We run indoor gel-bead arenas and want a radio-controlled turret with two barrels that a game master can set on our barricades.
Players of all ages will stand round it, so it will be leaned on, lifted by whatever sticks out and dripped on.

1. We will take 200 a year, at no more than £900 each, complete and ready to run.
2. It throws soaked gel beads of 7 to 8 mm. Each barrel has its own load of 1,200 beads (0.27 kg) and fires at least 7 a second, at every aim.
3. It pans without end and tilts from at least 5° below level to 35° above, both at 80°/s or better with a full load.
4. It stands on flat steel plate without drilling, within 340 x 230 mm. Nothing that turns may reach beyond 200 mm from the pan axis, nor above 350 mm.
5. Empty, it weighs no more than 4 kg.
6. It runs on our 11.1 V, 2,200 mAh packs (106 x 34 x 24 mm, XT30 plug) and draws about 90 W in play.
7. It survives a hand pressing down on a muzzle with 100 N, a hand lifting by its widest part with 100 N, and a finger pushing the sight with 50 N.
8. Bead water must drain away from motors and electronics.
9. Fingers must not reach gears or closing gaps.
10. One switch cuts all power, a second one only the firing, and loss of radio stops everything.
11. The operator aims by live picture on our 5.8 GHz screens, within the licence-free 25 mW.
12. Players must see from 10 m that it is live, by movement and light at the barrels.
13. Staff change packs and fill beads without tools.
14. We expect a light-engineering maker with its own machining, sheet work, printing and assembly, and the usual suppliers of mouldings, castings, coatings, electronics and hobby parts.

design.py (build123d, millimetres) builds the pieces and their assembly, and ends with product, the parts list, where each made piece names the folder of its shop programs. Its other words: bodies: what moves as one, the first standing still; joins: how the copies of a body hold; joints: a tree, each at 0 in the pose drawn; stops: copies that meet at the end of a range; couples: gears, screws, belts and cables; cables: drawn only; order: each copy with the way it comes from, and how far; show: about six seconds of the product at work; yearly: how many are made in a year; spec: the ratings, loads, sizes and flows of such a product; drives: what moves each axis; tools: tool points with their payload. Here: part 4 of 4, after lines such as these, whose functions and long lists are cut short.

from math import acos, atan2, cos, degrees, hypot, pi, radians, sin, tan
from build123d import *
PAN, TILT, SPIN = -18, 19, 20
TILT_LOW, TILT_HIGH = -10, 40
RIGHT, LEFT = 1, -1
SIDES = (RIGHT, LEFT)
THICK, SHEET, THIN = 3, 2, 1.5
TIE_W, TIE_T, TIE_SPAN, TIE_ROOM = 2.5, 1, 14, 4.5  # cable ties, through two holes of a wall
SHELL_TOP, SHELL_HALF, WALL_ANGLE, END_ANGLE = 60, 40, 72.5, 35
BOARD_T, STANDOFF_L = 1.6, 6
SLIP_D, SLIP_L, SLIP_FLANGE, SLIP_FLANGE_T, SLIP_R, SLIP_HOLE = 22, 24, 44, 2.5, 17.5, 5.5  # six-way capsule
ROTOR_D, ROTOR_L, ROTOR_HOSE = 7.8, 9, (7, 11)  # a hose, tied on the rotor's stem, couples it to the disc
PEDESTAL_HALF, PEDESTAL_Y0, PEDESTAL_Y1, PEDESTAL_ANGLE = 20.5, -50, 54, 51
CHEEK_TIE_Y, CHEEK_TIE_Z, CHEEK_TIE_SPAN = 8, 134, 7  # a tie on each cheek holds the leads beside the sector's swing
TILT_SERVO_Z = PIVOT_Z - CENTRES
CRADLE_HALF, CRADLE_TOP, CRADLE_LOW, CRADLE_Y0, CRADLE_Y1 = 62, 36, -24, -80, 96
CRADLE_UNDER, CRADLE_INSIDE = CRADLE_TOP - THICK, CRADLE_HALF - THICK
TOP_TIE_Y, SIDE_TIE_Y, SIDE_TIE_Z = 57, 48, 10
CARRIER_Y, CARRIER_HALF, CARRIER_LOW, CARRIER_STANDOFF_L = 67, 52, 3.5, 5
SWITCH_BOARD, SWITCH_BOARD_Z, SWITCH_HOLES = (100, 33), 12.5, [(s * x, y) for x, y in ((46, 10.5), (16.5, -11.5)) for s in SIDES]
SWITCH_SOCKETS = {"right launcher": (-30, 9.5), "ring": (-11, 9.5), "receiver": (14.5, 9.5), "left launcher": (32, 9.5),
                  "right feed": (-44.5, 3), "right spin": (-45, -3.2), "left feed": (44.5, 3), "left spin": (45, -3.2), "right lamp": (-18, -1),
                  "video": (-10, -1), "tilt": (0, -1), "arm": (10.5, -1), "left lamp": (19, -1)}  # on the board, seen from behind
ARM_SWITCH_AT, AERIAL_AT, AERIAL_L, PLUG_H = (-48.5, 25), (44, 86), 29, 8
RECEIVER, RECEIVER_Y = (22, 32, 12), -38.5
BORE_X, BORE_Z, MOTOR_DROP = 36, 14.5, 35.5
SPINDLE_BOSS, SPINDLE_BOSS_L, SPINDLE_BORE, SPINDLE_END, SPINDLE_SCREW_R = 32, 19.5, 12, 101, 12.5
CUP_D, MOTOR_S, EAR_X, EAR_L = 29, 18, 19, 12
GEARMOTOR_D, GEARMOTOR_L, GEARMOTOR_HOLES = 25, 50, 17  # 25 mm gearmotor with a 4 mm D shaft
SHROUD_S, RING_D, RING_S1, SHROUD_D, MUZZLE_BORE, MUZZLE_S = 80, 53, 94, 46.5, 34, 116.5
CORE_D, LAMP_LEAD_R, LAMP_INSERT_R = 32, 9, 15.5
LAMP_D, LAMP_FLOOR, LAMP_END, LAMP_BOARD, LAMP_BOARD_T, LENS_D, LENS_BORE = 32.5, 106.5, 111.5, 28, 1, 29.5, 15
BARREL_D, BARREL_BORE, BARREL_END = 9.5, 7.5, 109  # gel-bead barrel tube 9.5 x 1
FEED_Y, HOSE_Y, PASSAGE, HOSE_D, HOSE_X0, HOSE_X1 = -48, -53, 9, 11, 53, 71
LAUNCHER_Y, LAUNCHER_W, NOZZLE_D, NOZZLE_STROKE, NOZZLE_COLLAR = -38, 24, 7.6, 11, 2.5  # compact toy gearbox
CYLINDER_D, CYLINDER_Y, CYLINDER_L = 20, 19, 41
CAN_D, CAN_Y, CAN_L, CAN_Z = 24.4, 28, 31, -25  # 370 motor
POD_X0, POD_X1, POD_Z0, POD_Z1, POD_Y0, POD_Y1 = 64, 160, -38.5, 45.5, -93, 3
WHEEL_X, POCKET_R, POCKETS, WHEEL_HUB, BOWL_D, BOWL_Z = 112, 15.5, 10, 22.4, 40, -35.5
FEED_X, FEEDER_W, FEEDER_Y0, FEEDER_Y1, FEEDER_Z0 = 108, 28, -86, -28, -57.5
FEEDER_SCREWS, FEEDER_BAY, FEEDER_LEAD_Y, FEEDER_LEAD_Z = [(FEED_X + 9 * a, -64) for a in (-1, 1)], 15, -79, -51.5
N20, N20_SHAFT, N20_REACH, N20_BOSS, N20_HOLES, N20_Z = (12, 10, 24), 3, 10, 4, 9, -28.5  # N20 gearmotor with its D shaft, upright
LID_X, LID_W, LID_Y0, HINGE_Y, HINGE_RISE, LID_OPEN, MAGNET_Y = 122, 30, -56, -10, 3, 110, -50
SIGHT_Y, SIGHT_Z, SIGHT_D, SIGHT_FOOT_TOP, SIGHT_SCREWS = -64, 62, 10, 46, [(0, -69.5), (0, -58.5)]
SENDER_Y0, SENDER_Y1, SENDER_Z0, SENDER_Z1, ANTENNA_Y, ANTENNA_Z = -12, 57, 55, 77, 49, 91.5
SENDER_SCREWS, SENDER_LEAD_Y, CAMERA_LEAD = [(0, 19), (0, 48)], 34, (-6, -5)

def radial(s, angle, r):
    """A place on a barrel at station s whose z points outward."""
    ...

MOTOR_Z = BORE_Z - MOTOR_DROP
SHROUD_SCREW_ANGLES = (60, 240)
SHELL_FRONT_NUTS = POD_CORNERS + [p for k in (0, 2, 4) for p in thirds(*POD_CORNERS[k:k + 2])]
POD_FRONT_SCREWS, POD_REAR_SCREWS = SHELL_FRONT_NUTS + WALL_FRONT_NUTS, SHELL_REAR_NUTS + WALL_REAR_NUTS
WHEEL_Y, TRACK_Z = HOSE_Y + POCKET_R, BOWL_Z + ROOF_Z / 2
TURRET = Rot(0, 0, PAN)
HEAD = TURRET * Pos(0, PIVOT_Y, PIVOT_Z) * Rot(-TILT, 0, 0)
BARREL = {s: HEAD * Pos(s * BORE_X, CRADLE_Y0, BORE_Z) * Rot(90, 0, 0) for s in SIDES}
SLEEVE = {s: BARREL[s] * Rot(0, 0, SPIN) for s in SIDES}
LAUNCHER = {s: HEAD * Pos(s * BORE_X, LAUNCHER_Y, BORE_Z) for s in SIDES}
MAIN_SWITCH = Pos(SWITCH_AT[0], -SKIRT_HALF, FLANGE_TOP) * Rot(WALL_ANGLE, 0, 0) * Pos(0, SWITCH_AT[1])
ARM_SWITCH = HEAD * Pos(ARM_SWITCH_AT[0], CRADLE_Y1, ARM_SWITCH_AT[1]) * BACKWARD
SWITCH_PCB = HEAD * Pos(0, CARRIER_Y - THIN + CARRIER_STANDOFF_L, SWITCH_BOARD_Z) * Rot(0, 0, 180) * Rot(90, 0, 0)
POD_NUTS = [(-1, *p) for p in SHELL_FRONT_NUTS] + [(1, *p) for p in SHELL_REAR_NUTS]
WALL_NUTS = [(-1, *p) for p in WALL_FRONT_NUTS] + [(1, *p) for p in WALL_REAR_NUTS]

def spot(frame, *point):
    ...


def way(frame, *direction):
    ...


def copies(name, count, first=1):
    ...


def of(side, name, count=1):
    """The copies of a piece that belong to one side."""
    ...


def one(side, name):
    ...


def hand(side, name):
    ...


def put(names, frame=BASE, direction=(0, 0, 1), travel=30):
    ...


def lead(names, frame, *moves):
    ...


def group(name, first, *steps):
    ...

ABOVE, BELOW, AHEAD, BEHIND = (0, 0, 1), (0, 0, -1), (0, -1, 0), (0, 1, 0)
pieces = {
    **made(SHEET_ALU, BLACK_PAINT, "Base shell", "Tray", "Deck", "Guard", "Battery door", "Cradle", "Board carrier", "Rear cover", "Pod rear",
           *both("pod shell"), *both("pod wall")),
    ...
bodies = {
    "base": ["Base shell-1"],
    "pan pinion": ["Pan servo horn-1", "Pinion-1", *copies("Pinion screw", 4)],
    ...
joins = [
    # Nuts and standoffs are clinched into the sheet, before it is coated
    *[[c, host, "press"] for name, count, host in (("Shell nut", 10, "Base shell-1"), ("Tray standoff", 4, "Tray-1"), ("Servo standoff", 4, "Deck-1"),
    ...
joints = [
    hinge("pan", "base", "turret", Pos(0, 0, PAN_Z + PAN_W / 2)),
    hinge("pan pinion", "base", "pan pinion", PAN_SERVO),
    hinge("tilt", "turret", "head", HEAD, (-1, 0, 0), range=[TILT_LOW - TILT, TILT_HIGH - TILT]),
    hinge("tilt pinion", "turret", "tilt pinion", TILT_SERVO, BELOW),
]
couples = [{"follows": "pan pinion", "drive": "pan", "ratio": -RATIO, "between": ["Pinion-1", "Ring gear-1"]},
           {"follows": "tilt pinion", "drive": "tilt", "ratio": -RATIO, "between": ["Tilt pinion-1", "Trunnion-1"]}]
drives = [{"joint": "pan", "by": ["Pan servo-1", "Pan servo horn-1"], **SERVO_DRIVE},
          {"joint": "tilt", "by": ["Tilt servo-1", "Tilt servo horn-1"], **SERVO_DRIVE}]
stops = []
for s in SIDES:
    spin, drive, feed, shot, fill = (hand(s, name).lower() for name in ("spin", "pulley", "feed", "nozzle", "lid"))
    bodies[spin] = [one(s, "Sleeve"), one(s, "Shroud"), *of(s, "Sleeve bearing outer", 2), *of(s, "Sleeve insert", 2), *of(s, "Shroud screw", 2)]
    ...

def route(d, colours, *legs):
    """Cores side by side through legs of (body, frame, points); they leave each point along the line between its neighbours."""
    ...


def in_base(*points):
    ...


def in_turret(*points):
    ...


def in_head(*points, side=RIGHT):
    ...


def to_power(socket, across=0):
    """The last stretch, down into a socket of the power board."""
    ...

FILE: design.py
def to_switch(socket, x, z, across=0, height=PLUG_H):
    """The last stretch: back past the switch board's edge at x and z of the head, and round into a socket from behind."""
    a, b = Vector(-x, z - SWITCH_BOARD_Z), Vector(SWITCH_SOCKETS[socket]) + Vector(across, 0)
    toward, r = (b - a).normalized(), min((b - a).length / 2, 10)
    bend = lambda end, way, angles: [end + toward * way * r * (1 - cos(radians(k))) + Vector(0, 0, height + r * sin(radians(k))) for k in angles]
    points = [a + Vector(0, 0, -BOARD_T), *bend(a, 1, (0, 45, 90)[:2 + ((b - a).length > 2 * r + 3)]), *bend(b, -1, (90, 45, 0)), b + Vector(0, 0, BOARD_T)]
    return "head", SWITCH_PCB, [tuple(p) for p in points]


RED, DARK = ["#c0281e"], ["black"]
TWIN, SERVO_LEAD = RED + DARK, ["#4a2c1a", "#c0281e", "#d0602a"]
RING_LEAD = [(0, 0, SHELL_TOP - SLIP_L), (0, 0, 35), (-3, 0, 27.5), (-10.5, -1, 24.5), (-18, -1, 27.5), (-21, -2, 35), (-24, -2, 42.5), (-31.5, -3, 45.5),
             (-39, -3, 42.5), (-42, -3, 35)]
FEEDER_LEAD = [(WHEEL_X - 1.5, WHEEL_Y - N20[0] / 2 + 0.2, FEEDER_LEAD_Z - 0.3), *[(WHEEL_X - 1.5, y, FEEDER_LEAD_Z - 1) for y in (-55, -68)],
               (WHEEL_X - 4.5, FEEDER_LEAD_Y + 3, FEEDER_LEAD_Z), *[(FEED_X - FEEDER_W / 2 + x, FEEDER_LEAD_Y, FEEDER_LEAD_Z) for x in (6, 4, -1)]]
OVER_BOARD, BESIDE_BOARD = CRADLE_UNDER - 2, (CARRIER_HALF + CRADLE_INSIDE) / 2


def side_tie(rise):
    return [(CRADLE_INSIDE - TIE_ROOM / 2, SIDE_TIE_Y + a * TIE_W, SIDE_TIE_Z + rise) for a in (-1, 1)]


def at_cheek(side, across=0):
    return [(side * (PEDESTAL_HALF - THIN - TIE_ROOM / 2), CHEEK_TIE_Y + across, CHEEK_TIE_Z + a * TIE_W) for a in (-1, 1)]


def top_tie(x):
    return [(x, TOP_TIE_Y + a * TIE_W, CRADLE_UNDER - TIE_ROOM / 2) for a in (-1, 1)]

# Rails and leads:
#   Battery rail, 6.6 to 12.6 V, 8 A in fire and 16.5 A at most: protected pack - XT30 - 15 A fuse - 50 A transistor - regulator, and a 10 A fuse.
#     The main switch holds that transistor on, and so cuts every drive.
#   Head rail, 6 A in fire and 11.5 A at most: that fuse - two 10 A tracks of the slip ring - launchers, spin and feed motors, lamps and video sender.
#   6 V rail, 5.1 A at most: 8 A regulator - power board - pan servo, and one track of the slip ring to tilt servo and receiver.
#   Ground takes two tracks, and the sixth brings the pan pulse down from the receiver.
#   Launchers, 2.5 A each: Q3 and Q4 of the switch board, 35 A. A comparator on each one's shunt chops a start or a jam to 4.9 A, and the controller cuts
#     one that stays there for 0.3 s. Both sockets have plus on pin 1, from Q5, which only the firing switch turns on.
#   Feed motors: bridges U5 and U6, held to 70 mA. The left socket is crossed on the board, since the wheels turn opposite ways on like leads.
#     After each burst the controller backs the wheels by one pocket and runs them up again, which frees a pinched bead.
#   Spin motors: Q1. Lamps: Q2. The video sender feeds the camera. The receiver's aerial stands outside the metal head, on a coaxial lead.
#   The controller reads five receiver channels and turns everything off when the pulses stop; the receiver's failsafe stops the pan.
#   Each servo holds its own driver, and the tilt servo its potentiometer. The tilt pulse comes from the controller, which stretches the stick over 150 of
#     the servo's 270 degrees and passes nothing beyond; its two end points are taught to each turret, 3 degrees short of the stops.
leads = [
    *[route(2.4, finish, in_base((-84, 24 + 3 * a, 20), (-85, 24 + 3 * a, 20), (-92 - 1.5 * a, 19 + 2 * a, 23), (-93 - 2 * a, 11, 29), (-88 - a, 2 - a, 38),
                                 (a - 82, -4 - 2 * a, 38), (2.5 * a - 77, -8, 31)), to_power("battery", 2.5 * a)) for a, finish in ((-1, DARK), (1, RED))],
    *[route(1.2, RED, ("base", MAIN_SWITCH, [(3 * a, 0, -23), (3 * a, 0, -24)]), in_base((-60 + a, -17 - 2 * a, 35), (-51 - a, -23, 34), (-50 - a, -34, 33)),
            to_power("switch", -1.25 * a)) for a in (-1, 1)],
    *[route(1.8, TWIN, in_base((0.5, -3 * a - 18, 13), (-1, -3 * a - 18, 13), (-9, -3 * a - 19, 18), (-13, -3 * a - 23, 33), (2 * a - 21, -2 * a - 27, 36),
                               (4 * a - 28, -30, 34)), to_power("regulator", 4 * a)) for a in (-1, 1)],
    route(1.2, SERVO_LEAD, in_base((34, -45, 22), (41, -44, 23), (44, -34, 25), (30, -24, 25), (8, -16, 27), (-12, -17, 35)), to_power("servo")),
    *[route(3, finish, in_base(*[(x, y + 1.7 * a, z) for x, y, z in RING_LEAD]), to_power("ring", 2 * a)) for a, finish in ((1, DARK), (-1, RED))],
    *[route(3, finish, in_turret((0, 1.7 * a, SHELL_TOP + ROTOR_L), (0, 1.7 * a, 87), (5, 1.7 * a, 101), (14, 3.5 + 1.7 * a, 116),
                                 *at_cheek(RIGHT, 1.7 * a), (15.5 + a / 2, 6.5 + 1.7 * a, 145)),
            in_head((6 + 2 * a, -23, 10), (2 + 2 * a, -10, 20), (2 * a - 2, 12, 23), (2 * a - 6, 36, 28), *top_tie(1.5 * a - 4)),
            to_switch("ring", 2 * a - 7, OVER_BOARD, -4 * a)) for a, finish in ((1, DARK), (-1, RED))],
    route(1.2, SERVO_LEAD, in_turret((-31, 40, TILT_SERVO_Z), (-31, 47, 102), (-28, 57, 96), (-20, 61, 93), (-14.5, 55, 92.5), (-13.5, 47, 97),
                                     (-13.5, 43.5, 108), (-14, 39, 118), (-15.5, 28, 120), (-16.5, 14, 122), *at_cheek(LEFT)),
          in_head((-7, -22, 6), (-5, -11, 15), (-3, 6, 18), (5, 24, 24), (7, 42, 28), *top_tie(5)), to_switch("tilt", 5, OVER_BOARD)),
    route(2, TWIN, in_head((0, RECEIVER_Y + RECEIVER[1] / 2, 27), (0, -15, 27), (3, 10, 28), (4, 34, 29), *top_tie(1.1)), to_switch("receiver", 1, OVER_BOARD)),
    route(1.1, DARK, in_head((7, RECEIVER_Y + RECEIVER[1] / 2, 31), (7, -10, 31), (7, 22, 31), (12, 40, 30), (17, 60, 31), (20, 73, 31), (26, 78, 27),
                             (36, 84, 20), (42, 86, 21), (*AERIAL_AT, CRADLE_UNDER - 7))),
    route(1.3, TWIN, in_head((0, SENDER_LEAD_Y, SENDER_Z0), (0, SENDER_LEAD_Y, 32), (4, 41, 24), (13, 51, 26), (14, 62, 31)),
          to_switch("video", 14, OVER_BOARD)),
    route(1, 3 * DARK, in_head((CAMERA_LEAD[0], -19, 50), (CAMERA_LEAD[0], -19, 48), (CAMERA_LEAD[0], -12, 42), (*CAMERA_LEAD, 49), (*CAMERA_LEAD, SENDER_Z0))),
    # A loop of slack lets the rear cover be held off while this one lead is plugged
    *[route(1, RED, ("head", ARM_SWITCH, [(-4.5 * a, 0, -THIN - 15), (-4.5 * a, 0, -THIN - 15.5)]),
            in_head((-46 - 4 * a, 75, 26), (-39 - a, 75, 29 + a), (-35, 84, 29), (-30, 91, 27 + a), (-5, 92, 26 + a), (12, 92, 26 + a), (19 + a, 92, 19.5),
                    (11, 90.5, 13.5 - a), (-4, 89.5, 13.5 - a)),
            ("head", SWITCH_PCB, [(SWITCH_SOCKETS["arm"][0] - 1.25 * a, SWITCH_SOCKETS["arm"][1], z) for z in (BOARD_T + 11, BOARD_T)])) for a in (-1, 1)],
]
FEEDER_LOOP = {LEFT: (1.8, 2 * DARK, [(74, -69, -54), (58, -56, -53), (52, -48, -45), (52, -40, -32), (54.5, -22, -21), (54.5, 5, -20)]),
               RIGHT: (1.5, TWIN, [(86, -72, -51), (88, -38, -52), (101, -16, -54), (113, -1, -53), (116, 14, -45), (106, 22, -32), (84, 18, -30),
                                   (64, 12, -31), (55, 12, -21)])}
for s in SIDES:
    side, lane, (d, colours, loop) = hand(s, "").lower(), -(SPINDLE_BORE + BARREL_D) / 4, FEEDER_LOOP[s]
    leads += [
        route(d, colours, in_head(*FEEDER_LEAD, *loop, (55, 25, -7), *side_tie(-5), (56, 62, 5), side=s),
              to_switch(side + "feed", s * BESIDE_BOARD, 5, height=6)),
        route(1.6, TWIN, in_head((BORE_X + CAN_D / 2, -6, BORE_Z + CAN_Z), (50, -4, -10), (55, 5, -2), (55, 25, 13), *side_tie(5), side=s),
              to_switch(side + "launcher", s * BESIDE_BOARD, 15)),
        route(1.2, TWIN, in_head((BORE_X, CRADLE_Y0 - MOTOR_S + GEARMOTOR_L, MOTOR_Z), (BORE_X, -44, MOTOR_Z), (46, -33, -20), (51, -15, -20), (51, 10, -14),
                                 (51, 30, -1), *side_tie(-1.5), side=s), to_switch(side + "spin", s * BESIDE_BOARD, 8.5)),
        route(0.8, TWIN, ("head", BARREL[s], [(0, -LAMP_LEAD_R, LAMP_FLOOR), (0, -LAMP_LEAD_R, LAMP_FLOOR - 0.3), (0, lane, SPINDLE_END - 0.5), (0, lane, 90),
                                            (0, lane, 8), (0, lane, -THICK)]),
              in_head((39, -69, 4), (49, -56, -2), (50, -39, -2), (51, -26, 6), (51, 20, 8), *side_tie(1.5), side=s),
              to_switch(side + "lamp", s * BESIDE_BOARD, 11.5)),
    ]
cables = [core for cores in leads for core in cores]


def bearing(side, k):
    return [of(side, "Sleeve bearing inner", 2)[k], of(side, "Sleeve bearing outer", 2)[k]]


def barrel_root_steps(s):
    out = (s, 0, 0)
    return [put(one(s, "Spindle"), HEAD, AHEAD), put(of(s, "Spindle screw", 4), HEAD, BEHIND, 190), put(hand(s, "barrel mount-1"), HEAD, AHEAD, 110),
            put(of(s, "Collar screw", 2)[0], HEAD), put(of(s, "Collar screw", 2)[1], HEAD, out), put(one(s, "Ear screw"), HEAD, AHEAD),
            lead(one(s, "Ear nut"), HEAD, (0, 12, 0), (0, 0, -30)), lead([one(s, "Spin motor"), one(s, "Spin motor shaft")], HEAD, (0, 36, 0), (0, 0, -50)),
            put(of(s, "Spin motor screw", 2), HEAD, AHEAD)]


def barrel_steps(s):
    out, side = (s, 0, 0), hand(s, "").lower()
    return [group(side + "launcher", one(s, "Feed tee"), put(one(s, "Tee insert"), HEAD), put(one(s, "Breech ring"), HEAD, AHEAD),
                  put([one(s, name) for name in ("Launcher", "Launcher cylinder", "Launcher motor", "Launcher nozzle")], HEAD, BEHIND)),
            lead(f"@{side}launcher", HEAD, (-12 * s, 0, 0), (0, 25, 0), (0, 0, -70)),
            put(of(s, "Launcher screw", 3), HEAD, out), put(of(s, "Tee screw", 2), HEAD, out),  # the tee, on the launcher's nose, is tightened last
            group(side + "sleeve", one(s, "Sleeve"), *[put(c, SLEEVE[s] * radial(0, a, 0)) for c, a in zip(of(s, "Sleeve insert", 2), SHROUD_SCREW_ANGLES)],
                  put(bearing(s, 0), HEAD, BEHIND), put(one(s, "Barrel core"), HEAD, AHEAD, 70), put(one(s, "Shroud"), HEAD, AHEAD),
                  *[put(c, SLEEVE[s] * radial(0, a, 0)) for c, a in zip(of(s, "Shroud screw", 2), SHROUD_SCREW_ANGLES)], put(bearing(s, 1), HEAD, AHEAD)),
            put(f"@{side}sleeve", HEAD, AHEAD, 100),
            group(side + "lamp", one(s, "Lamp housing"), put(one(s, "Lamp insert"), SLEEVE[s], (1, 0, 0)),
                  put(one(s, "Lamp board"), HEAD, AHEAD), put(one(s, "Lens"), HEAD, AHEAD)),
            put(f"@{side}lamp", HEAD, AHEAD), put(one(s, "Lamp set screw"), SLEEVE[s], (1, 0, 0), 18),
            put(one(s, "Inner barrel"), HEAD, AHEAD, 150), put(one(s, "Barrel set screw"), HEAD),
            lead(one(s, "Pulley"), HEAD, (0, -9, 0), (0, 0, -30)), put(one(s, "Pulley set screw"), HEAD, (1, 0, 0), 12),
            {"put": [one(s, "Belt")], "in_place": "wound"}]  # the endless belt is stretched over the shroud into its grooves


def pod_steps(s):
    out, side = (s, 0, 0), hand(s, "").lower()
    front_screws = of(s, "Pod front screw", len(POD_FRONT_SCREWS))
    return [group(side + "feeder", hand(s, "feeder-1"), put(one(s, "Grommet"), HEAD, (-s, 0, 0)),
                  put([one(s, "Feed motor"), one(s, "Feed motor shaft")], HEAD, BELOW, 45), put(of(s, "Feed motor screw", 2), HEAD),
                  put(one(s, "Feed wheel"), HEAD)),
            group(side + "lid", one(s, "Lid"), put(one(s, "Lid magnet"), HEAD, BELOW)),
            group(side + "pod wall", hand(s, "pod wall-1"), *[lead(c, HEAD, (0, -4 * end, 0), (20 * s, 0, 0))
                                                              for c, (end, _, _) in zip(of(s, "Wall nut", len(WALL_NUTS)), WALL_NUTS)]),
            group(side + "pod", hand(s, "pod shell-1"),
                  *[lead(c, HEAD, (0, -6 * end, 0), (s * (FEED_X - x), 0, -z), (-60 * s, 0, 0))
                    for c, (end, x, z) in zip(of(s, "Pod nut", len(POD_NUTS)), POD_NUTS)],
                  lead(one(s, "Hatch frame"), HEAD, (0, 0, -30), (-90 * s, 0, 0)), put(one(s, "Pod magnet"), HEAD), put(f"@{side}lid", HEAD),
                  put(one(s, "Hinge pin"), HEAD, out, 45),
                  lead(hand(s, "hopper floor-1"), HEAD, (0, 0, 10.5), (-105 * s, 0, 0)),
                  put(hand(s, "pod front-1"), HEAD, AHEAD), put(front_screws[:len(SHELL_FRONT_NUTS)], HEAD, AHEAD),
                  put(f"@{side}feeder", HEAD, BELOW), put(of(s, "Feeder screw", 2), HEAD, BELOW)),
            put(f"@{side}pod wall", HEAD, out), put(of(s, "Wall screw", 4), HEAD, out), put(one(s, "Feed hose"), HEAD, out), put(f"@{side}pod", HEAD, out, 40),
            put(front_screws[len(SHELL_FRONT_NUTS):], HEAD, AHEAD), put(one(s, "Pod rear"), HEAD, BEHIND),
            put(of(s, "Pod rear screw", len(POD_REAR_SCREWS)), HEAD, BEHIND)]


order = [
    {"put": ["Base shell-1"]}, put(copies("Shell nut", 10), direction=BELOW, travel=60), put(["Main switch-1", "Main switch button-1"], MAIN_SWITCH, travel=45),
    put("Main switch nut-1", MAIN_SWITCH, BELOW, 24),
    group("slip ring", ["Slip ring-1", "Slip ring rotor-1"], put(copies("Post sleeve", 3), direction=BELOW), put("Rotor hose-1"),
          {"put": ["Rotor tie-1"], "in_place": "tied"}),
    group("pan servo", ["Pan servo-1", "Pan servo horn-1"], put(copies("Pan servo bush", 4))),
    group("deck", "Deck-1", put(copies("Servo standoff", 4)), put("Pan post-1"), put("@slip ring", direction=BELOW),
          put(copies("Post screw", 3), direction=BELOW), put("@pan servo", direction=BELOW), put(copies("Pan servo screw", 4), direction=BELOW, travel=40),
          put("Pinion-1"), put(copies("Pinion screw", 4))),
    put("@deck", travel=60), put(copies("Deck screw", 6)), put(copies("Guard spacer", 4)),
    group("turntable", "Turntable hub-1", put(copies("Disc pin", 2)), put(["Pan bearing inner-1", "Pan bearing outer-1"], direction=BELOW),
          put("Ring gear-1", direction=BELOW), put(copies("Ring gear screw", 4), direction=BELOW)),
    put("@turntable"), put("Clamp ring-1"), put(copies("Clamp screw", 6)),
    group("guard", "Guard-1", put("Gear skirt-1", direction=BELOW)), put("@guard"), put(copies("Guard screw", 4)),
    group("tray", "Tray-1", put(copies("Tray standoff", 4) + copies("Door nut", 2), direction=BELOW), put("Power board-1"),
          put(copies("Power board screw", 4)), put(["Regulator-1", "Battery pad-1"])),
    put("@tray", direction=BELOW), put(copies("Foot washer", 8), direction=BELOW), put(copies("Foot", 8), direction=BELOW), put(copies("Dome nut", 8)),
    group("tilt servo", ["Tilt servo-1", "Tilt servo horn-1"], put(copies("Tilt servo bush", 4), TURRET, (-1, 0, 0))),
    group("left cheek", "Left cheek-1", put(of(LEFT, "Sole nut", 2)), put(copies("Cheek nut", 4), TURRET, (1, 0, 0)),
          put(["Tilt bearing inner-2", "Tilt bearing outer-2"], TURRET, (1, 0, 0)), put("@tilt servo", TURRET, (-1, 0, 0)),
          put(copies("Tilt servo screw", 4), TURRET, (-1, 0, 0), 40), put("Tilt pinion-1", TURRET, (1, 0, 0)),
          put(copies("Pinion screw", 4, 5), TURRET, (1, 0, 0))),
    group("trunnion", "Trunnion-1", put(["Trunnion insert-1", *copies("Rail insert", 4)], HEAD)),
    group("stop", "Stop stay-1", put("Stop buffer-1", TURRET, (1, 0, 0))),
    # The left cheek slides on over the tilt pin, and the stays are tightened before the return and the soles, so that both bearings lie in line
    group("pedestal", "Pedestal-1", lead(of(RIGHT, "Sole nut", 2), TURRET, (0, 0, 4), (0, 100, 0)),
          lead(copies("Return nut", 2), TURRET, (4, 0, 0), (0, 90, 0)), put(["Tilt bearing inner-1", "Tilt bearing outer-1"], TURRET, (-1, 0, 0)),
          put("Tilt pin-1", TURRET, (1, 0, 0), 60), put("@trunnion", TURRET, (-1, 0, 0), 60), put(["Stay-1", "@stop"], TURRET, (-1, 0, 0), 60),
          put(copies("Stay screw", 4)[::2], TURRET, (1, 0, 0)), put("@left cheek", TURRET, (-1, 0, 0), 50),
          put(copies("Stay screw", 4)[1::2], TURRET, (-1, 0, 0)), put("Trunnion set screw-1", HEAD), put(copies("Return screw", 2), TURRET, (-1, 0, 0)),
          put("Disc-1", direction=BELOW), put(copies("Sole screw", 4), direction=BELOW)),
    put("@pedestal"), put(copies("Disc screw", 4)),
    {"put": copies("Cheek tie", 2), "in_place": "tied"},  # the leads are drawn snug below these ties, and all their slack lies above
    put("Gear cover-1", TURRET, BEHIND), *[put(of(s, "Gear cover screw", 2), TURRET, (s, 0, 0)) for s in SIDES],
    group("sight", "Sight foot-1", put("Sight-1", HEAD)),
    group("camera", "Camera mount-1", put("Camera-1", HEAD, AHEAD), *[put(one(s, "Camera screw"), HEAD, (s, 0, 0)) for s in SIDES],
          put("Video sender-1", HEAD), put(copies("Sender screw", 2), HEAD, BELOW), put(["Antenna plug-1", "Antenna-1"], HEAD)),
    group("head", "Cradle-1", *[lead(of(s, "Cradle nut", 4), HEAD, (-4 * s, 0, 0), (0, 0, -70)) for s in SIDES], put(copies("Mount nut", 2), HEAD, BELOW, 70),
          *[put(of(s, "Launcher spacer", 3), HEAD, (s, 0, 0)) for s in SIDES],
          *barrel_root_steps(RIGHT), *barrel_root_steps(LEFT),
          put("@sight", HEAD), put(copies("Sight screw", 2), HEAD, BELOW, 70), put("Receiver-1", HEAD, BELOW, 70),
          put("@camera", HEAD), put(copies("Mount screw", 2), HEAD, travel=60), *barrel_steps(LEFT), *barrel_steps(RIGHT)),
    put("@head", HEAD, travel=80), put(copies("Trunnion screw", 4), HEAD, travel=60),  # the whole head lifts off these four screws
    *pod_steps(RIGHT), *pod_steps(LEFT),
    group("switch board", "Board carrier-1", put(copies("Carrier nut", 2), HEAD, BELOW), put(copies("Carrier standoff", 4), HEAD, AHEAD),
          put("Switch board-1", HEAD, BEHIND), put(copies("Switch board screw", 4), HEAD, BEHIND)),
    put("@switch board", HEAD, BEHIND, 50), put(copies("Carrier screw", 2), HEAD),
    lead("Aerial socket-1", HEAD, (0, 0, -12), (0, 30, 0)), put("Aerial nut-1", HEAD), put("Aerial-1", HEAD),
    {"put": copies("Lead tie", 3), "in_place": "tied"},
    group("rear cover", "Rear cover-1", lead(copies("Cover nut", 2), HEAD, (0, 0, -4), (0, -40, 0)), put("Firing switch-1", HEAD, AHEAD),
          put("Firing switch nut-1", HEAD, BEHIND)),
    put("@rear cover", HEAD, BEHIND, 40), put(copies("Cover screw", 2), HEAD),
    put("Battery-1", direction=(-1, 0, 0), travel=160), {"put": ["Battery strap-1"], "in_place": "tied"},
    put("Battery door-1", direction=(-1, 0, 0), travel=45), put(copies("Door screw", 2)),
]


def firing(turns, back):
    """Sleeves and feed wheels turned on, and one nozzle drawn back."""
    return {"right spin": 360 * turns, "left spin": 360 * turns, "right feed": 180 * turns, "left feed": 180 * turns,
            "right nozzle": NOZZLE_STROKE * (back == RIGHT), "left nozzle": NOZZLE_STROKE * (back == LEFT)}


product = {
    "name": "Twin-barrel gel-bead turret",
    "yearly": 200,
    "pieces": pieces, "bodies": bodies, "joins": joins, "joints": joints, "couples": couples, "drives": drives, "stops": stops, "cables": cables,
    "order": order,
    "tools": [*[{"on": one(s, "Lamp housing"), "at": spot(BARREL[s], 0, 0, MUZZLE_S), "payload_kg": 0} for s in SIDES],
              # 1,200 beads in each pod
              *[{"on": hand(s, "hopper floor-1"), "at": spot(HEAD, s * (POD_X0 + POD_X1) / 2, FEED_Y, 0), "payload_kg": 0.27} for s in SIDES]],
    "show": [{"move": {"pan": 55, "tilt": TILT_LOW - TILT}, "seconds": 1.2}, {"light": True, "seconds": 0.2},
             {"move": {"pan": 25, "tilt": -TILT, **firing(1, RIGHT)}, "seconds": 0.6, "steady": True},
             {"move": {"pan": -5, "tilt": -10, **firing(2, LEFT)}, "seconds": 0.6, "steady": True},
             {"move": {"pan": -35, "tilt": 0, **firing(3, RIGHT)}, "seconds": 0.6, "steady": True},
             {"move": {"pan": -65, "tilt": TILT_HIGH - TILT, **firing(4, 0)}, "seconds": 0.6, "steady": True},
             {"move": {"pan": -360, "tilt": 0}, "seconds": 2.5}, {"move": {"right lid": LID_OPEN, "left lid": LID_OPEN}, "seconds": 0.7}],
    "spec": {"grams": 3300, "volts": 11.1, "watts": 90,
             "loads": [{"on": "Shroud-1", "newtons": 100, "way": [0, 0, -1]}, {"on": "Right pod shell-1", "newtons": 100, "way": [0, 0, 1]},  # a hand
                       {"on": "Sight-1", "newtons": 50, "way": way(HEAD, *BEHIND), "at": spot(HEAD, 0, SIGHT_Y, SIGHT_Z)}],  # a finger
             "flows": [{"of": "air", "bar": 1, "in": spot(LAUNCHER[s], 0, CYLINDER_Y + 1, 0), "out": spot(BARREL[s], 0, 0, BARREL_END - 1), "bore": 4.5}
                       for s in SIDES]},
}
